We pack chips for customers who get them from the factory in plastic tubes but need them in carrier tape on reels. Our operators do it by hand, and they can't keep up. I want a machine that takes the chips out of the tubes, puts them in the tape, checks them, seals the tape and winds it up, with one operator looking after it. We'd build about 60 a year. It has to make at least 12,000 chips an hour, and nobody should have to reload tubes more often than every ten minutes.

Start with one package, the 16-lead small-outline one: 9.9 x 6 x 1.75 mm over the leads, in tubes 440 x 8 x 4 mm. The tape is EIA-481, 16 mm wide with 8 mm pocket pitch. It arrives empty and level-wound on cardboard reels 464 mm across and 188 mm wide with a 15.3 mm hole, 3.3 kg full. The cover film is 13.3 mm wide on a 76.6 mm core, rolls up to 192 mm across, and seals at 160 to 210 °C along both edges. What comes off must be a proper EIA-481 reel: 330 mm, 13 mm bore. No empty pocket or wrong chip may get under the film. The chips are sensitive to static.

The space on the line is 1,800 mm wide, 700 deep and 1,850 high with the doors shut. Keep it under 200 kg, because we roll machines from line to line, and put the work surface between 750 and 900 mm. There's a 220 V single-phase 10 A supply and air at 0.5 MPa. I want an emergency stop in the operator's reach that cuts the motors and the air.

## Design

**What 12,000 an hour means**

One chip every 300 ms would do only if nothing ever stopped. Reels must be changed and faults mended, so the controller is to be set to 250 ms a chip: 12,000 then take 50 minutes. A 440 mm tube holds at most 44 chips (436 / 9.9), so it is empty after 11 s. The machine must therefore change tubes by itself, and go on taping while it does. Ten minutes is 2,400 chips, or 55 full tubes.

**One dip for pick and place**

A single arm that shuttles between track and tape needs two dips and two swings per chip. At 80 ms a dip and 90 ms a swing that is 340 ms, which is too slow. A turret picks and places in the same dip: 80 + 90 = 170 ms.

It has eight sprung vacuum nozzles on a 95 mm radius. Four would have to turn 90° a step, at twice the acceleration. Chips arrive lengthwise but lie across the tape, so picking at the left and placing at the front, two steps later, gives them their quarter turn.

To turn 45° in 90 ms, half of it speeding up, takes 388 rad/s². The 204 mm aluminium disc, counted as solid, has 0.0037 kg m² and needs 1.4 N m. A 1.27 N m servo through a 20:60 belt gives 3.8 N m. A second servo stands still below and lifts the head 8 mm with a 4 mm crank; a ball spline lets the disc slide while it turns. The return spring, 2.8 N/mm and 35 mm compressed, presses with about 99 N, so it can drive the crank back with up to 0.4 N m, plus the head's weight. That motor has a 1.3 N m brake, so the head stays put when power is cut.

**A new tube every 11 seconds**

Pushing chips out with a rod needs another tube's length at the left: 1,636 + 440 mm is wider than the space. I tip the tube instead. At 40° chips slide if friction stays below 0.84, which plastic tube and polished steel both allow; a knocker frees chips that stick in the tube.

A stack that leaned at 40° would need a gate over every mouth. So the tubes lie level between two slotted posts, and a shuttle carries the lowest into a tilting arm, pushing the empty one into a bin. The slots are 312 mm high, room for 78 tubes. When tipped, the tube ends 1 mm from the track and its floor is 0.2 mm higher, so chips step down and not up.

Swinging down, feeding and swinging up takes about 2 s. The track from tube to pick point is 403 mm long and holds 40 chips, 10 s of work, which covers the change. Air jets drive chips along the level part. A small slide draws the first chip 3 mm away from the queue, so the nozzle lifts one chip only.

**Where the reels go**

The supply reel beside the machine would add 464 mm and make it 2,100 mm wide. It goes into a bay in the cabinet front, 587 x 518 x 200 mm. Its tape wanders across the reel's width, so it hangs in a free loop that twists to follow, and a light grid at the loop's foot starts and stops the motor. The take-up reel overhangs at the right. Tape runs onto its top with the cover outward, as EIA-481 asks, and a slip coupling keeps it taut.

**Moving and sealing the tape**

A 32-tooth wheel at 4 mm pitch moves one pocket with 22.5° of turn. The track is 16.4 mm wide for 16 mm tape.

A heated wheel would seal only while the tape runs and would scorch it at rest. The tape rests for 160 of the 250 ms, so I press with flat shoes. They travel 5 mm, about 25 ms each way, which leaves 110 ms of contact. Each is 36 mm long, so every point is pressed four or five times.

The seal lines are 0.6 mm wide and 6.1 mm either side of the pocket's middle, 0.65 mm outside the pocket and 0.25 mm inside the film's edge. Each shoe has its own heater, spring and guide sleeves, so one thick edge doesn't rob the other. The 20 mm cylinder gives 157 N; less 35 N for the return spring, that is up to 61 N a shoe, set by a regulator. Shoes are hardened stainless steel on brass heater blocks, under PEEK insulators.

**Keeping bad pockets from the film**

A vacuum switch finds a badly seated chip. It stays on its nozzle and drops into a cup one step after the tape. A camera then looks at every pocket 34 mm ahead of the pin that lays the film. A fault stops the tape while the pocket is still open, and the operator mends it.

**Deck and cabinet**

Turret, track and feeder must keep their places to each other, so all stand on one 25 mm aluminium tooling plate of 34 kg. The same plate in steel weighs 98 kg and takes the machine past 200 kg. Steel of equal weight is under 9 mm thick and has about an eighth of the stiffness. The frame under it is welded from 40 x 40 and 40 x 20 mm steel tube, on castors for moving and screw feet for standing.

**Making sixty a year**

Dies and moulds would serve too few pieces, so every shape suits general machines.
- Frame: sawn tube, with a vent in members that are welded shut.
- Panels, doors and guards: laser-cut sheet, mostly folded.
- Most arms, stands and plates on the deck: milled 6061, with inside corners rounded for the cutter.
- Spindles, hubs and stems: turned; most bearing seats are sized for a light press.
- Chip tracks: milled stainless steel, polished. They come off from above, as change parts for another package.

Bought: servos, steppers, cylinders, valves, ball spline, ball guide, bearings, camera, switchgear, screens and castors.

**Order of assembly**

Weld and coat the frame; fit castors, supply spindle and electrical plate. Bolt on the deck, then the turret spindle, belt and drive plate. Build the tape track on the bench, bolt it down as the datum and ream its dowel holes together with the deck. Add chip tracks, turret head, sealer and camera, then guards and tube feeder. Set the tilting arm to feeder and track with its two stop screws. Console, wiring, panels and reels follow.

**Check against the brief**

- 12,000 an hour: not met yet. The motions take 170 of 250 ms, and 12,000 chips take 50 minutes. The other ten must hold all mending and four or five reel changes, at no more than 2,900 chips a reel (290 mm pack, tape 2.5 mm thick), and both are to be timed. Chip flow and seal strength at that pace are to be tested on the first machine, before the other 59 are built.
- Reloading: met; 78 tubes x 44 chips last 14 minutes at 250 ms a chip.
- One operator: not shown. 12,000 chips bring three or four magazine loads and four or five reel changes, besides mending; the whole round is to be timed.
- Package, tubes, tape, film and reels: met by the sizes above. The arbor is 12.8 mm for the 13 mm bore, the supply spindle 15 mm for the 15.3 mm hole, and the film's hub 76.2 mm for the 76.6 mm core. One fit stays open: EIA-481 lets the reel's bore be as small as 12.8 mm, which leaves the arbor no play, so it must be made thinner before release.
- Sealing at 160 to 210 °C: two 100 W heaters with their own controllers; to be tested.
- No bad pocket under the film: every pocket is viewed while open; detection is to be tested.
- Static: stainless tracks, conductive nozzle tips and an earthed deck; resistance to earth is to be measured.
- Space: met without the hood; 1,636 x 627 x 1,649 mm over magazine, reel, spindle end and lamp. The raised arm stays below the lamp. The hood may add no more than 164 mm in width and 73 mm in depth.
- Mass: open. The estimate is 160 kg, but adding up solid sections comes nearer 180 kg, and hood and shield come on top, so the first machine must be weighed with both.
- Work surface: met, 825 mm.
- Supplies: air is met, as the air parts work at 0.5 MPa. Current isn't settled: 1,500 W / 220 V = 6.8 A counts a power factor of 1, and 10 A allows no less than 0.68. Servo drives and power supplies can fall below that, so their input currents must be added up before release.
- Emergency stop: cutting motors and air is met by design. It drops both contactors and dumps the air; check valves hold the tilted tube. It sits on the console, 1,393 mm up and 282 mm behind the cabinet's front, in reach of someone standing there. From the magazine's middle it is 973 mm to the side, too far while loading, so the feeder needs a second stop button, which isn't in the model yet.

Weak spots I accept or leave open: guarding is missed. Turret, hot shoes, tilting arm and shuttle have no guard, which needs a risk assessment before the machine is used. Before release all four need a clear antistatic hood that leaves the magazine open for loading and the tube bin for emptying, and cuts motors and air when opened; the shoes stay hot after that, so they also need a fixed shield. Still to be worked out are the hood's openings for magazine, bin and tape, its room round the swinging arm, its hinges, and its switch in both channels of the safety relay, and for the shield its shape and fixing between film, tape and heater leads. The model has neither hood nor shield. The chip track doesn't adjust in width. A new turret belt means lowering the drive plate. The keyboard drawer opens only with the take-up reel off. Each reel change, and each fault that is mended by hand, costs output.

design.py (build123d, millimetres) builds the pieces and their assembly, and ends with product, the parts list, where each made piece names the folder of its shop programs. Its other words: bodies: what moves as one, the first standing still; joins: how the copies of a body hold; joints: a tree, each at 0 in the pose drawn; stops: copies that meet at the end of a range; loops: pins that close a linkage; couples: gears, screws, belts and cables; followers: pushed along until they touch; springs: their two ends; order: each copy with the way it comes from, and how far; show: about six seconds of the product at work; along: threaded on before the wire is fixed; carries: the load of its use; yearly: how many are made in a year; spec: the ratings, loads, sizes and flows of such a product; drives: what moves each axis; tools: tool points with their payload; harnesses: wires and cables with their ends, holds and runs, cut to length; tolerances: datums, sizes and fits that matter, by piece. Part 1 of 9:

FILE: design.py
"""Tube-fed chip taping machine, tooled for SOP-16 in 16 mm carrier tape."""

import math
from collections import defaultdict, namedtuple
from contextlib import contextmanager
from functools import cache

from build123d import *


# ---------------------------------------------------------------- Sizes: the work
CHIP = (9.9, 6, 1.75)  # SOP-16 over its leads
TUBE, TUBE_WALL = (440, 8, 4), 0.5
TAPE_W, TAPE_T, POCKET_PITCH, POCKET = 16, 0.3, 8, (6.5, 10.3, 2.1)  # EIA-481 16 mm carrier tape
FEED_HOLE_D, FEED_PITCH, FEED_EDGE = 1.5, 4, 1.75  # EIA-481 sprocket holes
FILM_W, FILM_T = 13.3, 0.1

# ---------------------------------------------------------------- Sizes: cabinet
CAB_W, CAB_D, SILL_Z, CAB_TOP = 850, 590, 80, 800
CAB_H, MID_X, MID_Y = CAB_TOP - SILL_Z, CAB_W / 2, CAB_D / 2
SKIN, WRAP, GAP = 1.5, 18, 2  # panel sheet, its return round the corners, the gap round doors
RAIL, POST, FRAME_WALL, FRAME_R = 40, 20, 2, 3  # tubes 40 x 40 and 40 x 20
LONG_RAIL, SHORT_RAIL = CAB_W - 2 * (SKIN + POST), CAB_D - 2 * (SKIN + RAIL)
POST_X, RAIL_Y = SKIN + POST / 2, SKIN + RAIL / 2
LOW_RAIL_Z, MID_RAIL_Z, TOP_RAIL_Z = SILL_Z + RAIL / 2, 645, CAB_TOP - RAIL / 2
FLOOR_T = 2
FLOOR_Z = SILL_Z + RAIL + FLOOR_T
FOOT_PLATE, FOOT_AT, CASTOR_AT = (190, 85, 8), (34, 28), (150, 48)
CASTOR_H, CASTOR_WHEEL, CASTOR_TRAIL, CASTOR_HOLES = SILL_Z - FOOT_PLATE[2], 50, 20, 46
CASTOR_RACE, KINGPIN = (46, 8), (10, 18)  # the swivel's balls are left out
DECK_LUG, SPINDLE_PLATE_W, BEAD_ROOM = (50, 50, 8), 100, 6
PANEL_SCREW = 33  # from the corner
RIVET_NUT_D = 7
BAY_X0, BAY_X1, BAY_D, BAY_TOP = 210, 797, 200, 640
DOOR_X0, DOOR_T, DOOR_PIN, DOOR_SWING = 26, 18, 9, 101
FRONT_DOOR = (180, BAY_TOP - FLOOR_Z - 2 * GAP)
REAR_DOOR = (MID_X - RAIL / 2 - GAP - DOOR_X0, CAB_TOP - RAIL - FLOOR_Z - 2 * GAP)
DOOR_PULL_X, LOCK_EDGE, LOCK_D = 54, 24, 16
PULL, PULL_CUT = (96, 42), (88, 34)
FRONT_PULLS = [(MID_X + side * 284, 727) for side in (-1, 1)]
BEZEL, BEZEL_AT, CONTROLLERS, CONTROLLER_CUT = (136, 72), (288, 714), [(-29, 7), (29, 7)], 45
DRAWER_FRONT, DRAWER_BOX, DRAWER_Z, DRAWER_TRAVEL = (474, 88, 12), (200, 430, 62), 714, 150
DRAWER_LOCK_Y, RUNNER, HANGER_T = -222, (180, 12.7, 35), 3
DRAWER_LOCK, DRAWER_CAM, LOCK_KEEPER, CAM_SQUARE, CAM_T = (12, 10.8, 13), (26, 12), (13, 24, 3), 6, 2.5
FAN_AT, FAN, FAN_HOLES, FAN_PLATE_T, GRILLE_RADII, GRILLE_SLOT = (282, 511), (120, 25), 105, 6, (15, 27, 39, 51), 6
AIR_WINDOW, CORD_WINDOW, BREAKER_WINDOW = ((206, 354), (FLOOR_Z, 340)), ((455, 546), (132, 250)), ((474, 526), (290, 332))
POWER_BUTTONS, BUTTON_CUT = [(479, 380), (522, 380)], 22.3
AIR_INLET_AT, AIR_FILTER, AIR_SLOT_PITCH = (462, 290), (166, 270, 10), (70, 16)

# ---------------------------------------------------------------- Sizes: electrics and air
PANEL_STUD, FRONT_STUD, RAIL_STUD_YS = (520, 540), (110, 675), (480, 80)
GEAR_PLATE, GEAR_Y, GEAR_Z = (804, 490, 2.5), 376, 375
DUCT_ROWS, DIN_ROWS, DRIVE_ROW, DIN_L, DIN_U = (165, -15, -225), (218, 75), -120, 480, -80
DUCT, DUCT_WALL, DUCT_SLOT, DUCT_PITCH, TERMINAL_PITCH = (660, 30, 60), 1.5, 12, 20, 5
RISER_U, RISER_V, RISER_L = (DUCT[0] + DUCT[1]) / 2 + 2, (DUCT_ROWS[0] + DUCT_ROWS[2]) / 2, DUCT_ROWS[0] - DUCT_ROWS[2] + DUCT[1]
LACING, LACING_T, LACING_FOOT, TIE_MOUNT = (734, 28, 100), 2.5, 22, (12, 4)
BOARD, BOARD_R, BOARD_U, BOARD_LIFT, BOARD_EDGE = (160, 100, 1.6), 3, 240, 10, 5
VALVE_NETS = ["SHUTTLE", "KNOCKER", "CLAMP", "TILT", "STOPPER", "JET1", "JET2", "SEPARATOR", "SEALER"]
VACUUM_NETS, LAMP_NETS, BUTTON_NETS = ["VACUUM1", "VACUUM2"], ["GREEN", "AMBER", "RED", "BUZZER"], ["START", "PAUSE"]
SENSOR_NETS = ["TAIL1", "TAIL2", "SHUTTLE_OUT", "SHUTTLE_IN", "TUBE", "TILT_UP", "TILT_DOWN", "TRACK1", "TRACK2"]
OUTPUTS, INPUTS = LAMP_NETS + VACUUM_NETS + VALVE_NETS, BUTTON_NETS + ["HOLDING"] + SENSOR_NETS
COMMANDS = [f"Y_{net}" for net in OUTPUTS]
SOCKETS = {  # of the interface board: place, and the net of each pin; +24F lies behind its fuse
    "J1": ((-60, -33), ["+24V", "0V"]),
    "J2": ((0, -33), ["0V", "0V", *COMMANDS[:4], *BUTTON_NETS, *COMMANDS[4:6], *INPUTS[2:], *COMMANDS[6:], "0V"]),
    "J3": ((54, 33), ["+24F", *VALVE_NETS]),
    "J4": ((8, 33), ["+24F", "0V", *SENSOR_NETS]),
    "J5": ((-28, 33), ["+24F", "0V", *VACUUM_NETS, "HOLDING"]),
    "J6": ((-58, 33), ["+24F", "0V", *LAMP_NETS, *BUTTON_NETS]),
}
EARTH_STUDS, DOOR_STUD, STUD_FLANGE, LUG_T = [(690, 500), (650, 460), (640, 500), (790, 560), (60, 560)], (70, 110), 1, 2
INLET_X, INLET_Y, INLET_W, INLET_H, INLET_T = 775, 500, 96, 240, 2
GLANDS, RECESS_D, RECESS_H, RECESS_FOOT = [(10, 92), (-10, 42)], CAB_W - SKIN - INLET_X - 0.5, CORD_WINDOW[1][1] - FLOOR_Z, (17, 20)
COMPUTER, COMPUTER_AT, REGULATOR_AT = (90, 240, 260), (115, 200), (683, 295)
SENSOR_BOX, SENSOR_BOX_AT, SENSOR_PORTS, SENSOR_PITCH = (22, 126, 22), (33, 494), 8, 15
MANIFOLD, MANIFOLD_AT, VALVE_PITCH, VALVES, GALLERY_PITCH = (196, 44, 22), (240, 450), 18, 9, 9
CHECK_BLOCK_H = 24

# ---------------------------------------------------------------- Sizes: deck
DECK_T = 25
DECK_Z = CAB_TOP + DECK_T
RIM_T, RIM_H, RIM_FOOT, RIM_LIP, GUARD_H, GUARD_Y, LEFT_RIM = 1.2, 32, 20, 7, 103, 340, 80
EDGE_STRIP, EARTH_POINT_Y, MOUSE, MOUSE_AT = (412, 23, 0.8), 172, (100, 62, 34, 58), (155, 118)
KEYBOARD, KEY_PITCH = (122, 292, 14), 19
CABLE_HOLES, CABLE_HOLE_D = [(190, 330), (400, 450), (760, 330), (590, 225), (130, 525), (431, 70)], 30
LIFTING_EYES = [(110, MID_Y + 20), (CAB_W - 60, MID_Y - 20)]  # M10

# ---------------------------------------------------------------- Sizes: tape track
POCKET_Y, TAPE_Z = 180, 924  # middle of the pockets; underside of the tape's flanges
TAPE_Y = POCKET_Y - 1.25  # EIA-481: the sprocket holes lie in front, to the left of the way in which the user unreels
FEED_HOLE_Y = TAPE_Y - TAPE_W / 2 + FEED_EDGE
TRACK_W, CHANNEL_W, REBATE = TAPE_W + 0.4, 11.3, 0.6  # tape track for EIA-481 16 mm tape
RAIL_X0, RAIL_X1, RAIL_Y0, RAIL_Y1, RAIL_Z0 = 412, 700, 160, 204, 890
RAIL_TOP = TAPE_Z + REBATE
BASE_T = 10
BASE_Z = DECK_Z + BASE_T
STAND_XS, STAND_W, STAND_TONGUE, STAND_DOWEL_YS = (498, 650), 40, 3, (-12, 17)  # the rails lie against the tongue
STRIP_T, STRIP_X1, STRIP_SCREWS = 0.8, 612, (474, 545, 600)
RELIEF_Y, RELIEF = 201, (26, 8)  # clears the chip that dips one station before the tape
INDEX_X, PINS, TOOTH = 431, 32, 1
PINWHEEL_R = PINS * FEED_PITCH / math.tau - TAPE_T / 2
INDEX_Z = TAPE_Z - PINWHEEL_R
INDEX_PLATE, GEARHEAD_HOLES = (62, 12, 110), 33
HOOD, HOOD_T = (64, 190, 74), 1
HOOD_SLOT, HOOD_SLOT_PITCH, HOOD_SLOTS, HOOD_SLOTS_AT = (18, 3.5), (31, 10), (3, 5), (-110, -38)
CHUTE_X, CHUTE_Z, CHUTE_R, CHUTE_BAND, CHUTE_WALL, CHUTE_END = 345, 861, 75, 10, 7, 64
PULL_X, PULL_R = 680, 18
PULL_Z = TAPE_Z - PULL_R
PULL_MOTOR_L, PULL_POCKET, PULL_LEAD_AT, PULL_LEAD_HOLE = 38, (43, 8), (PULL_X, 262), 14  # the motor is sunk into the back plate
PULL_JOURNAL = 7.98  # floats in the rear bearing
PINCH_R, PINCH_PIVOT, PINCH_SPRING_X = 8, (695, 938), 707
PINCH_Y, PINCH_Z = FEED_HOLE_Y + 1.4, TAPE_Z + TAPE_T + PINCH_R
BACK_X0, BACK_X1, BACK_Y, BACK_T, BACK_TOP = 612, 716, 226, 12, 1050
COLUMN_X, COLUMN_Z, COLUMN = 639, 1000, (42, 12, 208)
COLUMN_Y = BACK_Y - COLUMN[1]

# ---------------------------------------------------------------- Sizes: sealer and camera
SEAL_X, SEAL_STROKE, SEAL_LINE, SEAL_W = 650, 5, 6.1, 0.6  # the seal lines lie either side of the pockets
SHOE_Z = TAPE_Z + TAPE_T + FILM_T + SEAL_STROKE
HEATER_BLOCK, HEATER_Z, HEATER_Y, HEATER_D = (36, 10, 18), 936, 6, 6
INSULATOR, INSULATOR_LIP = (36, 13.5, 19.5), (3, 0.8)
SHOE_FLOAT, SLEEVE_D, SLEEVE_SEAT, SLEEVE_HEAD, SLEEVE_SPAN = 2.5, 5, 4, 1.5, (17, 20)  # each shoe gives on a spring of its own
INSULATOR_Z = HEATER_Z + HEATER_BLOCK[2]
SEAL_ARM_Z, SEAL_ARM_T, SEAL_SPRING_AT = INSULATOR_Z + INSULATOR[2] + SHOE_FLOAT, 16, (SEAL_X, 200)
SLEEVE_L = SLEEVE_SEAT + SHOE_FLOAT + SEAL_ARM_T
CLIP_BORE, CLIP_WALL, CLIP_REACH, LIMITER, LIMITER_AT = 6, 2, 13, (45, 60, 45), (350, 125)
GUIDE_H, GUIDE_Z, GUIDE_L, CARRIAGE, CARRIAGE_Z = 13, 950, 70, (27, 35), 953  # 12 mm miniature ball guide
SEAL_SHELF_Z, SEAL_SHELF_T = 1004, 30
LIFT_STOP, LIFT_STOP_Y, ADJUSTER_ZS, ADJUSTER_L, THIMBLE = (4, 40), -12, (8, 19), 20, (8, 22)  # two knurled screws set the pin that limits the shoes' lift
CAMERA_X, CAMERA_Z, LIGHT_Z, LIGHT = 591, 1126, 962, (50, 20)
CAMERA_ROD, CAMERA_ROD_AT, CAMERA_BLOCK, CAMERA_CLAMP, CAMERA_CLAMP_X, CLAMP_SLIT = (8, 76), (204.5, 1133), (28, 19, 36), (26, 19), 635, 3.6
LAY_PIN, LAY_PIN_R, LAY_GROOVE = (625, 929.8), 5, (FILM_W + 0.2, 0.6)
SEAL_REGULATOR_AT = (560, 440)

# ---------------------------------------------------------------- Sizes: turret
TURRET_X, NOZZLE_R, NOZZLES, LIFT, NOZZLE_GIVE = 508, 95, 8, 8, 2
TURRET_Y = POCKET_Y + NOZZLE_R
CHIP_Z = TAPE_Z + TAPE_T - POCKET[2]  # floor of pocket, nest and level track
TIP_Z, TIP_LIP = TAPE_Z + LIFT, 0.4  # the lip lands on the chip before the turret is right down
DISC_Z, DISC_T, HUB_D, HUB_H = 950, 8, 44, 35
STEM_D, STEM_L, BUSH_D, BUSH_L, DOG_REACH = 5, 45, 8, 14, 13
DISTRIBUTOR, PORT_R, PORT_Z, VALVE_PLATE = (42, 45), 13.5, 17, (36, 14)
DISTRIBUTOR_Z, PORT_INSERT = DISC_Z + HUB_H, (7, 4.5, 1)
VALVE_Z = DISTRIBUTOR_Z + DISTRIBUTOR[1]
HOUSING_H, HOUSING_SPIGOT, QUILL_HEAD, QUILL_L = 72, 70, 40, 134
QUILL_Z = DECK_Z + HOUSING_H
SPLINE_D, SPLINE_NUT, SPLINE_Z0, SPLINE_L = 13, (24, 36), 724, 250
QUILL_BUSH, STEM_PLAY = (SPLINE_D + 0.08, 16.04, 15), 0.05  # before pressing, which closes the quill's bush by 0.03 and a nozzle's by 0.015
LOCKING_BUSH, CLAMP_HUB, CLAMP_SCREW_AT = (25, 42, 16), (34, 9), (11.5, 5, -15)
BELT_PITCH, BELT_W, BELT_Z, BELT_CENTRES, MOTOR_TEETH, QUILL_TEETH = 5, 15, 773, 94.6, 20, 60  # HTD 400-5M-15
DRIVE_PLATE_XS, DRIVE_PLATE_W, DRIVE_PLATE_Z, DRIVE_PLATE_T, LIFT_BRACKET_W, GUARD_T = (-142, 67), 128, 750, 10, 72, 1
PILLARS = [(x, y) for x in (-130, 55) for y in (-52, 52)]
LIFT_FOOT_Z, FOOT_BEARING_Z, LIFT_MOTOR_Y, BELT_TAKE_UP = 708, 713.5, 44, 3
CRANK_Z = LIFT_FOOT_Z - 35 / 2 - LIFT / 2
SERVO_PILOT, SERVO_HOLES = 50, 49.5  # 60 mm servo flange, holes on a 70 circle
SERVO_L, BRAKE_SERVO_L = 105, 140
FORK_X, VALVE_PORTS, EJECTOR_AT, FILTER_AT = 626, (180, 285), (590, 160), (562, 122)
STEADY_GROOVE, SWITCHED_GROOVE, VENT_AT = (170, 258), (264, 300), 320  # degrees: the nest is at 180, the tape at 270 and the reject cup at 315
STATION_STEP = NOZZLE_R * math.sin(math.tau / NOZZLES)  # along the tape, to the stations on either side
CUP, CUP_Y, CUP_WALL, CUP_FLOOR = (30, 18, 30), 199, 1.5, 12

# ---------------------------------------------------------------- Sizes: tube feeder and chip track
TILT, PIVOT_X, PIVOT_Z, PIVOT_DROP, NOSE = 40, 81, 975, 25, 62  # the pivot lies under the chips' path, ahead of the tube's nose
TUBE_BED = PIVOT_DROP - TUBE_WALL + 0.2  # the chips step down from the tube into the track
SKID_Z = PIVOT_Z + TUBE_BED
TUBE_X = PIVOT_X - NOSE - TUBE[0] / 2
SHUTTLE_STROKE, SHUTTLE_OVERRUN, POCKET_LEAD = 75, 0.5, 1.5  # the blades' pockets come back a little past the stack
BLADE_Y = TURRET_Y + SHUTTLE_STROKE
MAGAZINE_Y = BLADE_Y - SHUTTLE_OVERRUN
MAGAZINE_POST, MAGAZINE_Z, TUBE_SLOT, TUBE_SLOT_DEPTH = (55, 24, 377), 935, 8.6, 40
FEEDER_X0, FEEDER_X1, FEEDER_Y0, FEEDER_T, FEEDER_TOP = -427, 62, 188, 12, 982
FEEDER_Y1 = MAGAZINE_Y + MAGAZINE_POST[1] / 2
SHUTTLE_X, SHUTTLE_Y, SHUTTLE_Z, ROD_SPREAD, SHUTTLE_BAR = -213, 340, 966, 82, (270, 40, 28)
BALL_BUSH_SEAT = 19.03  # with play for retaining compound
BLADE_SPREAD, BLADE_W, SKID_SPREAD, SKID_W = 120, 12, 65, 24
BIN_X0, BIN_L, BIN_H, BIN_TOP_W, BIN_FLOOR_W, BIN_T = -426, 484, 112, 138, 70, 1.2
TRACK_B, TRACK_UNDER, GROOVE, TRACK_COVER_T, KNEE_R, TRACK_SCREW = 20, 10, (6.4, 2.3), 1.5, 60, 6.7
KNEE_X = PIVOT_X + PIVOT_DROP * math.tan(math.radians(TILT / 2)) + (PIVOT_Z + PIVOT_DROP - CHIP_Z) / math.tan(math.radians(TILT))
INCLINE_L = NOSE - 1 - PIVOT_DROP * math.tan(math.radians(TILT / 2)) + (PIVOT_Z + PIVOT_DROP - CHIP_Z) / math.sin(math.radians(TILT))
KNEE_RUN, GATE_R, FUNNEL = 24, 64.5, (12, 8.6)
PICK_X, SEPARATOR_STROKE, NEST_L = TURRET_X - NOZZLE_R, 3, 10
LEVEL_X = KNEE_X + KNEE_RUN
LEVEL_L = PICK_X - NEST_L / 2 - SEPARATOR_STROKE - 0.2 - LEVEL_X
TRACK_STAND_X, SEPARATOR_Z, TRACK_AMPLIFIER_AT = 300, 886, (310, 365)
LEVER_AT, LEVER_T, LEVER_SPRING_AT, FINGER_X, CAM_PIN, CAM_PIN_D, CAM_RISE = (388, 916.5), 4, (394, -6.3), 400, (PICK_X - 1, 915.5), 3, 1.2  # hold-down lever
FINGER_BITE = 0.15  # a chip under the finger lifts the lever off its pin
NEST_PORT, NEST_EJECTOR_AT = (1, -10), (400, 365)
STOPPER_S, STOPPER_BLOCK_H, INCLINE_JET_S, LEVEL_JET_XS, FIBRE_XS = 160, 18.5, 48, (335, 248), (266, 378)
TRACK_DATUM, DATUM_S, DATUM_X, Y_PIECE = (20, 30, 3), 52, 224, (9, 26)  # the tracks are set against two datum plates
ARM_W, BEAM_Z, BEAM_T, BEAM_L, JAW_L, CHEEK_T = 21, 37, 12, 357, 77, 8
CLAMP_X, KNOCKER_X, AMPLIFIER_X, TUBE_SENSOR_X = -112, -400, -215, -262  # from the pivot
TOP_BAR_XS, TOP_BAR, ARM_POST, ARM_POST_XS, KNOCKER_RELIEF = (-412, -132), (18, 18), (20, 28), (-368, -258, -146), (26, 7)
CLAMP_OPEN, CLAMP_RESERVE, CLAMP_PAD, PIN_STROKE, PIN_REACH = 4, 1, (12, 13), 10, 15.5
STOPPER_GAP, KNOCKER_GAP = GROOVE[1] + TRACK_COVER_T + STOPPER_BLOCK_H - PIN_REACH, BEAM_Z + BEAM_T - TUBE_BED - TUBE[2] - PIN_REACH
TILT_STROKE, TILT_RESERVE, TILT_CYLINDER_Y, TAIL_SENSOR_YS = 25, 1, 232, (236, 267)
CHEEK_DROP, STOP_REACH, STOP_Y, STOP_BAR, STOP_DROP = 14, 30, 6, (76, 12, 12), 30  # two stop screws end the swing before the piston does
CRANK_R = (TILT_STROKE / 2 - TILT_RESERVE) / math.sin(math.radians(TILT / 2))
CRANK_PIN = (PIVOT_X + CRANK_R * math.cos(math.radians(TILT / 2)), PIVOT_Z + CRANK_R * math.sin(math.radians(TILT / 2)))
TILT_FOOT = (CRANK_PIN[0], 839)
TILT_REACH = math.dist(TILT_FOOT, CRANK_PIN)
EYE_BUSH, PIVOT_SPACER_D = (8, 10, 7.8), 18.9
TILT_SHAFT_D = 9.98  # slides through both inner rings; the cross pins hold it
CAP, PISTON = 8, 6  # front cap and piston of the air cylinders

# ---------------------------------------------------------------- Sizes: reels
SUPPLY_AT, SUPPLY_D, SUPPLY_PACK, SUPPLY_Y0, SUPPLY_W, CARD_T = (560, 362), 464, 380, 4, 188, 4
SUPPLY_CORE, SUPPLY_SLOT, SUPPLY_SLOT_RADII, SUPPLY_TURN = 150, (52, 20), (72, 172), 168
DRIVER_D, DRIVER_T, PEG, PEG_R = 134, 5, (18, 12), 57  # the peg stands in the reel's inner slot
TAKE_UP_AT, REEL_D, REEL_BORE, REEL_HUB, REEL_GAP, REEL_FLANGE, REEL_PACK = (1034, 882), 330, 13, 100, 17, 2.5, 290  # EIA-481 330 reel
REEL_W, REEL_WINDOW, REEL_HOLE_R, REEL_TURN, REEL_OFF = REEL_GAP + 2 * REEL_FLANGE, (49, 138, 30), 24, 80, 150
REEL_SLOT, DRIVE_KEY, KEY_SEAT, DISC_SEAT = (2.2, 10.1), (1.2, 9.8, 12), 4, 14  # EIA-481 drive slots are at least 1.5 wide and reach a diameter of 20.2
COVER_AT, COVER_DISC, COVER_ROLL, COVER_CORE, COVER_GAP = (808, 1095), 220, 192, 76.6, 14
COVER_SEAT = COVER_GAP + 1.5
MOUNT_Y, MOUNT_T = 200, 12  # the face that carries the tape rollers
SPINDLE_D, ARBOR_D, SPINDLE_HOUSING, GEARMOTOR_HOLES, BEARING_SPAN = 15, REEL_BORE - 0.2, (60, 73), 49.5, 26
DRIVER_SEAT, DRIVER_L = SPINDLE_D + 0.5, BAY_D + SKIN + MOUNT_T - SUPPLY_Y0 - SUPPLY_W
ROLLER_R, ROLLER_PIN, ROLLER_COLLAR = 4, (4, 30), (11, 3)
COLLAR_BORE = 2 * ROLLER_R - 0.08
TAPE_BEND_R = 30  # the tightest bend that EIA-481 allows filled 16 mm tape
# The empty tape hangs in a free loop, which twists to follow the winding across the reel; a light grid under the pack stops the motor
LOOP_R, GRID, GRID_AT, GRID_WINDOW, GRID_SCREWS = 50, (126, 24, 10), (133, 160), (104, 5), 116
LOOP_X, LOOP_Z = CHUTE_X - CHUTE_R + LOOP_R, GRID_AT[1] + LOOP_R - 5
TAPE_GUIDE_AT, TAPE_GUIDE, GUIDE_SCREWS = (LOOP_X - LOOP_R, 510), (70, 110, 8), [(24, 44), (-10, -46)]  # takes the twist out of the rising tape
GUIDE_PILLAR, GUIDE_PILLARS, GUIDE_CHEEK_T = (10, 36), [(-24, -32), (-24, 22)], 2
GUIDE_ROLLERS = [(ROLLER_R + POCKET[2] + 0.5, -18), (-ROLLER_R - TAPE_T - 0.5, -2), (ROLLER_R + POCKET[2] + 0.5, 38)]
END_SENSOR_V, END_SENSOR, END_SENSOR_SCREWS, END_LEAD_U, END_LEAD = 16, (20, 12, 18), (15, 28), 21.5, (6, 13)  # fork sensor for the tape's end
FILM_ROLLERS = [(643, 1159), (629, 1200)]
DANCER_AT, DANCER_TURN, DANCER_REACH, DANCER_W, DANCER_T = (680, 1199), -30, 43, 12, 8
DANCER_STOP_S, DANCER_STOP_D, DANCER_PLAY, DANCER_SPRING_S = 24, 3, 4, 14  # stop pin and spring, so far along the arm
DANCER_SWING = 2 * math.degrees(math.asin(DANCER_PLAY / 2 / DANCER_STOP_S))

# ---------------------------------------------------------------- Sizes: console
CONSOLE_X, CONSOLE_Y, CONSOLE_Z, CONSOLE = 675, 310, 1341, (260, 172, 56)
CONSOLE_POST_D, SOCKET, TIE_Z, TIE_T = 25, (50, 38, 74), 1170, 38
TOUCH, TOUCH_CUT, TOUCH_AT = (192, 126), (182, 116), (-20, 2)
CONSOLE_BUTTONS = [(97, 52), (97, 2), (97, -48)]
CONSOLE_STUD = (-70, -64)  # earths the box
COLLAR = (CONSOLE[0] - 4 * SKIN - 0.4, CONSOLE[2] - 7, 12)
HANDLE_D, HANDLE_SPAN, HANDLE_REACH, HANDLE_R, HANDLE_Y = 10, 128, 38, 18, -10
LAMP_X, LAMP_D, LAMP_FOOT, LAMP_TIERS, LAMP_CAP = -71, 50, 85, (28, 48, 29), 32
MONITOR, MONITOR_AT, VESA = (320, 264, 36), (391, 370, 1310), 75
ARM_ROOT = (CONSOLE_X + 20, 344, TIE_Z + TIE_T / 2)
ARM_SHOULDER, ARM_ELBOW, ARM_HEAD = Vector(27, 0, 0), Vector(64, 46, 18), 42  # the first two pivots, from the root; the third lies so far behind the monitor
ARM_WRIST = Vector(MONITOR_AT) + Vector(0, MONITOR[2] + ARM_HEAD) - Vector(ARM_ROOT)
ARM_EYE, ARM_PIN, ARM_LUG, ARM_SECTION = (26, 28), 8, 6, (18, 22)

# ---------------------------------------------------------------- Sizes: standard parts
PITCH = {2.5: 0.45, 3: 0.5, 4: 0.7, 5: 0.8, 6: 1, 8: 1.25, 10: 1.5, 12: 1.75, 16: 1.5, 22: 1.5, 30: 1.5}
CLEARANCE = {2.5: 2.9, 3: 3.4, 4: 4.5, 5: 5.5, 6: 6.6, 8: 9}
COUNTERBORE = {2.5: 5, 3: 6, 4: 8, 5: 10, 6: 11, 8: 15}
CAP_HEAD = {2.5: 4.5, 3: 5.5, 4: 7, 5: 8.5, 6: 10, 8: 13}
BUTTON_HEAD = {3: 5.7, 4: 7.6, 5: 9.5}
SCREW_LENGTHS = (4, 5, 6, 8, 10, 12, 16, 20, 25, 30, 35, 40, 45, 50, 55, 60)
Coil = namedtuple("Coil", "wire outer coils free fitted")
LIFT_SPRING, NOZZLE_SPRING, VALVE_SPRING = Coil(2, 22, 7, 70, 35), Coil(0.6, 7.4, 5, 13, 10), Coil(1, 9, 6, 20, 15)
PINCH_SPRING, SEAL_SPRING, BRAKE_SPRING = Coil(0.8, 6, 10, 26, 18), Coil(1, 7, 28, 72, SEAL_ARM_Z + 4 - RAIL_TOP), Coil(1.4, 17, 3.5, 19, 14)
LEVER_SPRING, DANCER_SPRING = Coil(0.5, 5.6, 7, 11.5, 8.5), Coil(0.8, 6, 14, 34.5, 33)
SHOE_SPRING = Coil(1.3, 8.2, 4.5, 15.3, 14)
BEARINGS = {"688": (8, 16, 5), "6800": (10, 19, 5), "6002": (15, 32, 9), "6202": (15, 35, 11), "6006": (30, 55, 13)}
TIGHT, RUNNING = 0.01, 0.04  # a bearing seat over its size; a running shaft under it

RIGHT, BACK, UP = Vector(1, 0, 0), Vector(0, 1, 0), Vector(0, 0, 1)
LEFT, FRONT, DOWN = -RIGHT, -BACK, -UP
SIDES, CUT = (-1, 1), Mode.SUBTRACT
# The machine is laid out from the operator's place: x along its front, y to its back. It stands with its take-up end toward -y.
STANCE = Rot(0, 0, -90)


# ---------------------------------------------------------------- Sketches and features
def facing(point, way):
    """A place whose z points along way; where that is level, its y points up."""
    way = Vector(way).normalized()
    return Plane(point, x_dir=RIGHT if abs(way.Z) > 0.999 else UP.cross(way), z_dir=way).location


def span(size, middle=0):
    return middle - size / 2, middle + size / 2


def polar(radius, degrees):
    return radius * math.cos(math.radians(degrees)), radius * math.sin(math.radians(degrees))


def four(across, high, z=0, middle=(0, 0)):
    """The corners of a rectangular hole pattern."""
    return [(x, y, z) for x in span(across, middle[0]) for y in span(high, middle[1])]


def outline(*corners):
    """A closed sketch through corners (u, v), rounded where a corner is (u, v, radius)."""
    marks = []
    for before, corner, after in zip(corners[-1:] + corners[:-1], corners, corners[1:] + corners[:1]):
        point = Vector(corner[:2])
        if len(corner) == 2:
            marks.append([point])
            continue
        back, on = (Vector(before[:2]) - point).normalized(), (Vector(after[:2]) - point).normalized()
        half, radius = math.radians(back.get_angle(on)) / 2, corner[2]
        reach, rise = radius / math.tan(half), radius / math.sin(half) - radius
        marks.append([point + back * reach, point + (back + on).normalized() * rise, point + on * reach])
    return lines_and_arcs(marks)


def lines_and_arcs(marks):
    """A closed sketch through corners [point] and arcs [start, middle, end], joined by straight lines."""
    with BuildSketch() as sketch:
        with BuildLine():
            for mark, following in zip(marks, marks[1:] + marks[:1]):
                if len(mark) == 3:
                    ThreePointArc(*mark)
                if (Vector(following[0]) - Vector(mark[-1])).length > 1e-6:
                    Line(mark[-1], following[0])
        make_face()
    return sketch.sketch


def rectangle(us, vs, radius=0):
    corner = (radius,) if radius else ()
    return outline((us[0], vs[0], *corner), (us[1], vs[0], *corner), (us[1], vs[1], *corner), (us[0], vs[1], *corner))


def hexagon(flats):
    return outline(*[polar(flats / math.sqrt(3), 60 * k) for k in range(6)])


def sector(inner, outer, start, end):
    angles = (start, (start + end) / 2, end)
    return lines_and_arcs([[polar(outer, a) for a in angles], [polar(inner, a) for a in angles[::-1]]])


def folded(thickness, *points, radius=None):
    """The section of a bent sheet: its metal lies to the left of the line through the points."""
    radius, points = radius or thickness, [Vector(p) for p in points]
    lefts = [UP.cross(b - a).normalized() for a, b in zip(points, points[1:])]
    near, far = [], []
    for point, before, after in zip(points, lefts[:1] + lefts, lefts + lefts[-1:]):
        other, turn = point + (before + after) * (thickness / (1 + before.dot(after))), before.cross(after).Z
        bend = [(), ()] if abs(turn) < 1e-6 else [(radius + thickness,), (radius,)][:: 1 if turn > 0 else -1]
        near.append((point.X, point.Y, *bend[0]))
        far.append((other.X, other.Y, *bend[1]))
    return outline(*near, *far[::-1])


def wrapped(wheels, left=0):
    """The marks of a taut line over wheels (u, v, radius); a wheel with a positive radius lies to its left."""
    headings = [math.degrees(math.atan2(b[1] - a[1], b[0] - a[0]) - math.asin((b[2] - a[2]) / math.dist(a[:2], b[:2]))) for a, b in zip(wheels, wheels[1:])]
    marks = []
    for (u, v, radius), come, go in zip(wheels, headings[:1] + headings, headings + headings[-1:]):
        turn = (go - come) % 360 if radius > 0 else -((come - go) % 360)
        marks.append([Vector(u, v) + Vector(polar(radius - left, come + turn * part - 90)) for part in ((0, 0.5, 1) if turn else (0,))])
    return marks


def ribbon(thickness, *wheels):
    return lines_and_arcs(wrapped(wheels) + [mark[::-1] for mark in wrapped(wheels, thickness)[::-1]])


def prism(sketch, axis, limits, mode=Mode.ADD):
    """Extrudes a sketch between two limits along X (sketch in y, z), Y (in x, z) or Z (in x, y)."""
    low, high = sorted(limits)
    plane = {"X": Plane.YZ.offset(low), "Y": Plane.XZ.offset(-high), "Z": Plane.XY.offset(low)}[axis]
    extrude(plane * sketch, high - low, dir=plane.z_dir, mode=mode)


def block(xs, ys, zs, mode=Mode.ADD):
    with Locations((min(xs), min(ys), min(zs))):
        Box(abs(xs[1] - xs[0]), abs(ys[1] - ys[0]), abs(zs[1] - zs[0]), align=Align.MIN, mode=mode)


def rod(diameter, length, *points, way=UP, mode=Mode.ADD):
    with Locations(*[facing(point, way) for point in points or [(0, 0, 0)]]):
        Cylinder(diameter / 2, length, align=(Align.CENTER, Align.CENTER, Align.MIN), mode=mode)


def bore(diameter, depth, *points, way=UP):
    rod(diameter, depth, *points, way=way, mode=CUT)


def turned(*steps, start=0, hole=0, edge=0):
    """Revolves steps (diameter, length) about z, upward from start, with a through hole and chamfered ends."""
    profile, z = [], start
    for diameter, length in steps:
        profile += [(diameter / 2, z), (diameter / 2, z + length)]
        z += length
    if edge:
        first, last = profile[0][0], profile[-1][0]
        profile = [(first - edge, start), (first, start + edge), *profile[1:-1], (last, z - edge), (last - edge, z)]
    spun((hole / 2, start), *profile, (hole / 2, z))


def spun(*corners, mode=Mode.ADD):
    revolve(Plane.XZ * outline(*corners), Axis.Z, mode=mode)


def thread_relief(d, limits):
    """A groove to just under the root of a thread, where the tool runs out."""
    revolve(Plane.XZ * rectangle((round(d / 2 - 0.75 * PITCH[d], 1), d / 2 + TIGHT), limits), Axis.Z, mode=CUT)


def tray(width, height, depth, thickness):
    """A sheet with its face on z = 0 and four flanges folded to -z, relieved at the corners."""
    bend = 2 * thickness
    for axis, across, length, closing in (("Y", width, height, thickness), ("X", height, width, thickness + 0.2)):
        section = folded(thickness, (across / 2, -depth), (across / 2, 0), (-across / 2, 0), (-across / 2, -depth))
        prism(section, axis, span(length - 2 * bend))
        for side in SIDES:
            prism(rectangle((side * across / 2, side * (across / 2 - thickness)), (-depth, -bend - thickness / 2)), axis, span(length - 2 * closing))


def barbs(width, length, sheet):
    """Two catches on a body of that width, which snap behind a panel."""
    for side in SIDES:
        prism(outline((side * (width / 2 - 0.5), -sheet), (side * (width / 2 + 0.7), -sheet), (side * (width / 2 - 0.5), -sheet - 7)), "Y", span(length))


def screw_holes(piece):
    """The clearance holes, counterbores and tapped holes that the assembly's fastenings ask of this piece."""
    sizes = defaultdict(list)
    for hole in HOLES[piece]:
        sizes[hole.d, hole.depth, hole.way].append(hole.at)
    for (diameter, depth, way), points in sizes.items():
        bore(diameter, depth, *points, way=way)


# ---------------------------------------------------------------- Standard parts
@cache
def make_cap_screw(d, length):
    with BuildPart() as screw:
        rim = CAP_HEAD[d] / 2
        spun((0, -length), (d / 2, -length), (d / 2, 0), (rim, 0), (rim, 0.9 * d), (rim - d / 10, d), (0, d))
        prism(hexagon(0.8 * d), "Z", (0.45 * d, d), CUT)
    return screw.part


@cache
def make_button_screw(d, length):
    with BuildPart() as screw:
        rim, high = BUTTON_HEAD[d] / 2, 0.55 * d
        dome = [(rim, 0.15 * high), (0.75 * rim, 0.68 * high), (0.4 * rim, high)]
        revolve(Plane.XZ * lines_and_arcs([[(0, -length)], [(d / 2, -length)], [(d / 2, 0)], [(rim, 0)], dome, [(0, high)]]), Axis.Z)
        prism(hexagon(0.6 * d), "Z", (0.4 * high, high), CUT)
    return screw.part


@cache
def make_bolt(d, length, flats):
    with BuildPart() as bolt:
        rod(d, length, way=DOWN)
        prism(hexagon(flats), "Z", (0, 0.7 * d))
    return bolt.part


@cache
def make_set_screw(d, length):
    with BuildPart() as screw:
        turned((d, length), start=-length, edge=d / 10)
        prism(hexagon(d / 2), "Z", (-0.4 * length, 0), CUT)
    return screw.part


@cache
def make_shoulder_screw(d, length, thread):
    """The shoulder stands on z = 0."""
    with BuildPart() as screw:
        turned((thread, thread + 2), (d - 0.03, length), (d + 4, 0.7 * d), start=-thread - 2, edge=0.3)
        prism(hexagon(d / 2), "Z", (length + 0.3 * d, length + d), CUT)
    return screw.part


@cache
def make_nut(d, flats, high):
    with BuildPart() as nut:
        prism(hexagon(flats), "Z", (0, high))
        bore(d, high)
    return nut.part


@cache
def make_ring(inside, outside, high):
    """Washers, bushes and the room that a coil spring takes."""
    with BuildPart() as ring:
        turned((outside, high), hole=inside)
    return ring.part


def make_inner_ring(number):
    inside, outside, width = BEARINGS[number]
    return make_ring(inside, inside + 0.32 * (outside - inside), width)


def make_outer_ring(number):
    inside, outside, width = BEARINGS[number]
    return make_ring(inside + 0.32 * (outside - inside) + 0.4, outside, width)


def seat_of(number):
    """The diameter and depth of the bore that a bearing is pressed into."""
    return round(BEARINGS[number][1] - TIGHT, 2), BEARINGS[number][2]


@cache
def make_circlip(groove_d, outside, thickness):
    with BuildPart() as clip:
        prism(sector(groove_d / 2, outside / 2, 12, 348), "Z", (0, thickness))
        rod(3.6, thickness, *[(*polar(groove_d / 2 + 1.9, side * 18), 0) for side in SIDES])
        bore(1.7, thickness, *[(*polar(groove_d / 2 + 1.9, side * 18), 0) for side in SIDES])
    return clip.part


def cylinder_room(piston_d, rod_d, stroke, nose=0):
    """An air cylinder's front face is z = 0, and its rod leaves toward +z."""
    bore(piston_d, stroke + PISTON, (0, 0, -CAP), way=DOWN)
    bore(rod_d + 0.1, CAP + nose, (0, 0, -CAP))


def piston_rod(piston_d, rod_d, out, reach, *tip):
    """The piston stands out short of the front cap, and the rod reaches so far past the front face."""
    turned((piston_d - 0.1, PISTON), (rod_d, CAP + out + reach), *tip, start=-CAP - out - PISTON)


# ---------------------------------------------------------------- Frame
def frame_tube(across, high, axis, limits, vent=None):
    """A member that is welded shut at both ends has a vent in the wall that looks along vent."""
    prism(rectangle(span(across), span(high), FRAME_R), axis, limits)
    prism(rectangle(span(across - 2 * FRAME_WALL), span(high - 2 * FRAME_WALL), FRAME_R - FRAME_WALL), axis, limits, CUT)
    if vent:
        bore(4, RAIL, {"X": RIGHT, "Y": BACK, "Z": UP}[axis] * sum(limits) / 2, way=vent)


@cache
def make_corner_post():
    with BuildPart() as post:
        frame_tube(POST, RAIL, "Z", span(CAB_H))
        screw_holes("Corner post")
    return post.part


@cache
def make_top_rail():
    with BuildPart() as rail:
        frame_tube(RAIL, RAIL, "X", span(LONG_RAIL), BACK)
        screw_holes("Top rail")
    return rail.part


@cache
def make_cross_rail():
    with BuildPart() as rail:
        frame_tube(RAIL, RAIL, "X", span(LONG_RAIL), BACK)
    return rail.part


@cache
def make_sill_rail():
    with BuildPart() as rail:
        frame_tube(RAIL, RAIL, "X", span(LONG_RAIL), BACK)
        bore(14, FRAME_WALL, *[(side * (MID_X - FOOT_AT[0]), FOOT_AT[1] - RAIL_Y, -RAIL / 2) for side in SIDES])  # for the feet's studs
        screw_holes("Sill rail")
    return rail.part


@cache
def make_short_rail():
    with BuildPart() as rail:
        frame_tube(POST, RAIL, "Y", span(SHORT_RAIL), DOWN)
    return rail.part


@cache
def make_plate_post():
    with BuildPart() as post:
        frame_tube(RAIL, POST, "Z", (0, MID_RAIL_Z - RAIL / 2 - FLOOR_Z), FRONT)
        screw_holes("Plate post")
    return post.part


@cache
def make_mullion():
    with BuildPart() as post:
        frame_tube(RAIL, POST, "Z", (0, CAB_TOP - RAIL - FLOOR_Z), FRONT)
    return post.part


@cache
def make_foot_plate():
    with BuildPart() as plate:
        prism(rectangle((SKIN, FOOT_PLATE[0]), (SKIN, FOOT_PLATE[1]), 5), "Z", span(FOOT_PLATE[2]))
        screw_holes("Foot plate")
    return plate.part


@cache
def make_floor():
    with BuildPart() as sheet:
        block(span(CAB_W - 2 * SKIN), span(SHORT_RAIL - 1), (-FLOOR_T, 0))
        block(span(LONG_RAIL - 1), span(CAB_D - 2 * SKIN), (-FLOOR_T, 0))
        face = BAY_D + SKIN - MID_Y
        block(span(SPINDLE_PLATE_W + 2 * BEAD_ROOM, SUPPLY_AT[0] - MID_X), (face - 0.5, face + MOUNT_T + BEAD_ROOM), (-FLOOR_T, 0), CUT)  # round the spindle plate
        screw_holes("Floor")
    return sheet.part


@cache
def make_deck_lug():
    with BuildPart() as lug:
        prism(rectangle(span(DECK_LUG[0]), span(DECK_LUG[1]), 5), "Z", (-DECK_LUG[2], 0))
        screw_holes("Deck lug")
    return lug.part


@cache
def make_hinge_lug():
    with BuildPart() as lug:
        block((SKIN + POST - DOOR_X0 - DOOR_PIN, 10), (SKIN - DOOR_PIN, 20), (0, 8))
        screw_holes("Hinge lug")
    return lug.part


@cache
def make_spindle_plate():
    with BuildPart() as plate:
        foot, half = SILL_Z + RAIL - SUPPLY_AT[1], SPINDLE_PLATE_W / 2
        prism(outline((-half, foot), (half, foot), (half, half, 10), (-half, half, 10)), "Z", (-MOUNT_T, 0))
        bore(28, MOUNT_T, way=DOWN)
        screw_holes("Spindle plate")
    return plate.part


@cache
def make_bay_liner():
    with BuildPart() as liner:
        half = (BAY_X1 - BAY_X0) / 2
        prism(folded(SKIN, (-half, SKIN - BAY_D), (-half, 0), (half, 0), (half, SKIN - BAY_D)), "Z", (0, BAY_TOP - FLOOR_Z))
        bore(80, SKIN, (SUPPLY_AT[0] - BAY_X0 - half, 0, SUPPLY_AT[1] - FLOOR_Z), way=BACK)
        prism(rectangle(span(GRID_WINDOW[0], GRID_AT[0] - BAY_D), span(GRID_WINDOW[1], GRID_AT[1] - FLOOR_Z), 2), "X", span(CAB_W), CUT)
        screw_holes("Bay liner")
    return liner.part


@cache
def make_bay_roof():
    with BuildPart() as roof:
        half, top = (BAY_X1 - BAY_X0) / 2 + SKIN, CAB_TOP - BAY_TOP - 4
        prism(folded(SKIN, (-half - 2 * SKIN, top), (-half - 2 * SKIN, 0), (half, 0)), "Y", (SKIN - BAY_D, 8))  # its wall parts the front door from the 220 V terminals
        block((-CAB_W, 0), (-BAY_D, SKIN + RAIL + GAP - BAY_D), (CAB_TOP - RAIL - GAP - BAY_TOP, top), CUT)
        screw_holes("Bay roof")
        prism(rectangle(span(24, CHUTE_X - CHUTE_R - (BAY_X0 + BAY_X1) / 2), span(26, TAPE_Y - BAY_D), 5), "Z", (0, SKIN), CUT)
    return roof.part


@cache
def make_runner_hanger():
    with BuildPart() as plate:
        prism(outline((0, -66), (0, 72), (-30, 72), (-60, 22), (-180, 22, 5), (-180, -22, 5), (-60, -22), (-30, -66)), "Y", span(HANGER_T))
        screw_holes("Runner hanger")
    return plate.part


@cache
def make_levelling_foot():
    with BuildPart() as foot:
        spun((0, 0), (30, 0), (30, 9, 4), (12, 24), (6, 24), (6, 100), (0, 100))
        prism(hexagon(19), "Z", (24, 33))
    return foot.part


@cache
def make_castor_plate():
    with BuildPart() as plate:
        prism(rectangle(span(60), span(60), 6), "Z", (-3, 0))
        rod(*CASTOR_RACE, way=DOWN)
        turned((16, 2), (KINGPIN[0], KINGPIN[1] + 0.1), start=-KINGPIN[1] - 2.1)
        screw_holes("Castor plate")
    return plate.part


@cache
def make_castor_fork():
    with BuildPart() as fork:
        axle = CASTOR_WHEEL / 2 - CASTOR_H
        rod(CASTOR_RACE[0], 7, (0, 0, -CASTOR_RACE[1]), way=DOWN)
        prism(outline((-22, -12), (22, -12), (CASTOR_TRAIL + 12, axle - 9, 8), (CASTOR_TRAIL - 12, axle - 9, 8)), "Y", span(34))
        block((-30, 50), span(30), (-CASTOR_H, -KINGPIN[1]), CUT)
        bore(KINGPIN[0] + 0.1, KINGPIN[1], way=DOWN)
        rod(8, 35, (CASTOR_TRAIL, -17.5, axle), way=BACK)
        prism(folded(2, (18, -18), (CASTOR_TRAIL + 18, -18), (CASTOR_TRAIL + 34, -28)), "Y", span(26))  # the brake's pedal
    return fork.part


@cache
def make_castor_wheel():
    with BuildPart() as wheel:
        spun((4.05, -14), (CASTOR_WHEEL / 2, -14, 4), (CASTOR_WHEEL / 2, 14, 4), (4.05, 14))
    return wheel.part


# ---------------------------------------------------------------- Panels, doors and drawer: the outer face is z = 0
def wrapped_panel():
    prism(folded(SKIN, (CAB_W, -WRAP), (CAB_W, 0), (0, 0), (0, -WRAP)), "Y", (0, CAB_H))


def side_panel():
    block((WRAP + 1, CAB_D - WRAP - 1), (0, CAB_H), (-SKIN, 0))


def window(us, heights, radius=1):
    """A cut-out in a cabinet panel, at heights over the floor."""
    prism(rectangle(us, [z - SILL_Z for z in heights], radius), "Z", (-SKIN, 0), CUT)


@cache
def make_front_panel():
    with BuildPart() as panel:
        wrapped_panel()
        window((DOOR_X0 - GAP, BAY_X1), (FLOOR_Z, BAY_TOP))
        window(span(114, BEZEL_AT[0]), span(50, BEZEL_AT[1] + CONTROLLERS[0][1]))
        for x, z in FRONT_PULLS:
            window(span(PULL_CUT[0], x), span(PULL_CUT[1], z))
        screw_holes("Front panel")
    return panel.part


@cache
def make_rear_panel():
    with BuildPart() as panel:
        wrapped_panel()
        for side in SIDES:
            window((MID_X + side * RAIL / 2, MID_X + side * (MID_X - DOOR_X0 + GAP)), (FLOOR_Z, CAB_TOP - RAIL))
        screw_holes("Rear panel")
    return panel.part


@cache
def make_right_panel():
    with BuildPart() as panel:
        side_panel()
        window(span(DRAWER_FRONT[0] + 2 * GAP, MID_Y), span(DRAWER_FRONT[1] + 2 * GAP, DRAWER_Z))
        for opening in (AIR_WINDOW, CORD_WINDOW, BREAKER_WINDOW):
            window(*opening)
        bore(BUTTON_CUT, SKIN, *[(y, z - SILL_Z, 0) for y, z in POWER_BUTTONS], way=DOWN)
        fan = Pos(FAN_AT[0], FAN_AT[1] - SILL_Z)
        bore(12, SKIN, fan.position, way=DOWN)
        for radius in GRILLE_RADII:
            web = math.degrees(2.5 / radius)
            for start in range(0, 360, 90):
                prism(fan * sector(*span(GRILLE_SLOT, radius), start + web, start + 90 - web), "Z", (-SKIN, 0), CUT)
        screw_holes("Right panel")
    return panel.part


@cache
def make_fan_plate():
    with BuildPart() as plate:
        prism(rectangle(span(FAN[0] + 10), span(FAN[0] + 10), 6), "Z", (0, FAN_PLATE_T))
        bore(FAN[0] - 6, FAN_PLATE_T)
        screw_holes("Fan plate")
    return plate.part


@cache
def make_left_panel():  # with the air inlet
    with BuildPart() as panel:
        side_panel()
        with BuildSketch():
            with Locations((CAB_D - AIR_INLET_AT[0], AIR_INLET_AT[1] - SILL_Z)), GridLocations(*AIR_SLOT_PITCH, 2, 15):
                SlotOverall(60, 6)
        extrude(amount=-SKIN, mode=CUT)
        screw_holes("Left panel")
    return panel.part


@cache
def make_filter_cassette():
    with BuildPart() as cassette:
        prism(rectangle(span(AIR_FILTER[0]), span(AIR_FILTER[1]), 4), "Z", (0, AIR_FILTER[2]))
        with GridLocations(AIR_SLOT_PITCH[0], 0, 2, 1):
            Box(64, AIR_FILTER[1] - 32, 2 * AIR_FILTER[2], mode=CUT)
        block(span(AIR_FILTER[0] - 24), span(AIR_FILTER[1] - 24), (0, AIR_FILTER[2] - 2), CUT)
        screw_holes("Filter cassette")
    return cassette.part


@cache
def make_filter_mat():
    with BuildPart() as mat:
        block(span(AIR_FILTER[0] - 24), span(AIR_FILTER[1] - 24), (0, AIR_FILTER[2] - 2))
    return mat.part


@cache
def make_front_door():
    with BuildPart() as door:
        tray(*FRONT_DOOR, DOOR_T, SKIN)
        prism(rectangle(span(PULL_CUT[1], DOOR_PULL_X), span(PULL_CUT[0]), 1), "Z", (-SKIN, 0), CUT)
        bore(6.3, FRONT_DOOR[1], (DOOR_PIN - FRONT_DOOR[0] / 2, -FRONT_DOOR[1] / 2, -DOOR_PIN), way=BACK)
    return door.part

@cache
def make_rear_door():
    with BuildPart() as door:
        tray(*REAR_DOOR, DOOR_T, SKIN)
        bore(LOCK_D + 0.3, SKIN, (REAR_DOOR[0] / 2 - LOCK_EDGE, 0, 0), way=DOWN)
        bore(6.3, REAR_DOOR[1], (DOOR_PIN - REAR_DOOR[0] / 2, -REAR_DOOR[1] / 2, -DOOR_PIN), way=BACK)
    return door.part


@cache
def make_door_catch():
    with BuildPart() as catch:
        block(span(44), (0, 14), (0, 3))
        block(span(24), (0, 14), (0, 13))
        screw_holes("Door catch")
    return catch.part


@cache
def make_door_switch():
    with BuildPart() as switch:
        block(span(44), (0, 14), (0, 3))
        block(span(24), (0, 14), (0, 20))
        screw_holes("Door switch")
    return switch.part


@cache
def make_lock_barrel():
    with BuildPart() as barrel:
        turned((LOCK_D, SKIN + POST), (22, 3), start=-SKIN - POST, hole=10, edge=0.5)
    return barrel.part


def lock_cam(reach, width, radius):
    prism(rectangle((-width / 2, reach), span(width), radius), "Z", (0, CAM_T))
    block(span(CAM_SQUARE + 0.2), span(CAM_SQUARE + 0.2), (0, CAM_T), CUT)


def lock_spindle(diameter, depth):
    """It runs through a barrel of that depth, and ends in a square for the cam."""
    turned((diameter, depth + 3.1), (diameter + 3.1, 1), start=-depth - 0.1)
    block(span(CAM_SQUARE), span(CAM_SQUARE), (0.1 - depth - CAM_T, -depth))
    block(span(1.5), span(7), (-4, 4), CUT)


@cache
def make_lock_cam():
    with BuildPart() as cam:
        lock_cam(40, 16, 3)
    return cam.part


@cache
def make_lock_spindle():
    with BuildPart() as spindle:
        lock_spindle(9.9, SKIN + POST)
        screw_holes("Lock spindle")
    return spindle.part


def two_flats(diameter, flats):
    angle = math.degrees(math.asin(flats / diameter))
    return lines_and_arcs([[polar(diameter / 2, middle + k * angle) for k in (-1, 0, 1)] for middle in (0, 180)])


@cache
def make_drawer_lock():
    with BuildPart() as lock:
        diameter, flats, depth = DRAWER_LOCK
        prism(two_flats(diameter - 0.2, flats - 0.2), "Z", (-depth, 0))
        spun((0, 0), (8, 0), (8, 3, 1), (0, 3))
        barbs(diameter - 0.2, 3, SKIN)
        bore(9, depth + 3, (0, 0, -depth))
    return lock.part


@cache
def make_drawer_spindle():
    with BuildPart() as spindle:
        lock_spindle(8.9, DRAWER_LOCK[2])
        screw_holes("Drawer spindle")
    return spindle.part


@cache
def make_drawer_cam():
    with BuildPart() as cam:
        lock_cam(*DRAWER_CAM, 5)
    return cam.part


@cache
def make_lock_keeper():
    with BuildPart() as keeper:
        length, width, thickness = LOCK_KEEPER
        prism(outline((0, -width / 2), (length, -width / 2, 3), (length, width / 2, 3), (0, width / 2)), "Z", (0, thickness))
    return keeper.part


@cache
def make_recessed_pull():
    with BuildPart() as pull:
        width, height = PULL_CUT[0] - 0.4, PULL_CUT[1] - 0.4
        prism(rectangle(span(PULL[0]), span(PULL[1]), 4), "Z", (0, 2.5))
        chamfer(pull.edges().group_by(Axis.Z)[-1], 1.2)
        prism(rectangle(span(width), span(height), 3), "Z", (-15, 0))
        prism(rectangle(span(width - 3), span(height - 3), 2), "Z", (-13.5, 0), CUT)
        prism(rectangle(span(width - 3), (1.5 - height / 2, 6), 2), "Z", (0, 2.5), CUT)
        barbs(width, 12, SKIN)
    return pull.part


@cache
def make_drawer_front():
    with BuildPart() as front:
        tray(*DRAWER_FRONT, SKIN)
        prism(rectangle(span(PULL_CUT[0]), span(PULL_CUT[1]), 1), "Z", (-SKIN, 0), CUT)
        prism(Pos(DRAWER_LOCK_Y, 0) * two_flats(*DRAWER_LOCK[:2]), "Z", (-SKIN, 0), CUT)
    return front.part


@cache
def make_drawer_box():  # holds the keyboard
    with BuildPart() as box:
        tray(*DRAWER_BOX, SKIN)
        block(span(2 * SKIN, DRAWER_BOX[0] / 2), span(PULL[0] + 4), (-DRAWER_BOX[2], -10), CUT)
        screw_holes("Drawer box")
    return box.part


@cache
def make_runner_channel():
    with BuildPart() as channel:
        block(span(RUNNER[0]), (0, 11), span(RUNNER[2]))
        block((4 - RUNNER[0] / 2, RUNNER[0] / 2), (4, 11), span(20.2), CUT)
        block((4 - RUNNER[0] / 2, DRAWER_TRAVEL + 24 - RUNNER[0] / 2), (4, 9), span(30.2), CUT)
        screw_holes("Runner channel")
    return channel.part


@cache
def make_runner_bar():
    with BuildPart() as bar:
        block((4 - RUNNER[0] / 2, RUNNER[0] / 2), (4.1, RUNNER[1]), span(20))
        block((4 - RUNNER[0] / 2, 24 - RUNNER[0] / 2), (4.1, 8.9), span(30))
        screw_holes("Runner bar")
    return bar.part


@cache
def make_controller_bezel():
    with BuildPart() as plate:
        prism(rectangle(span(BEZEL[0]), span(BEZEL[1]), 3), "Z", (-SKIN, 0))
        for u, v in CONTROLLERS:
            block(span(CONTROLLER_CUT, u), span(CONTROLLER_CUT, v), (-SKIN, 0), CUT)
        screw_holes("Controller bezel")
    return plate.part
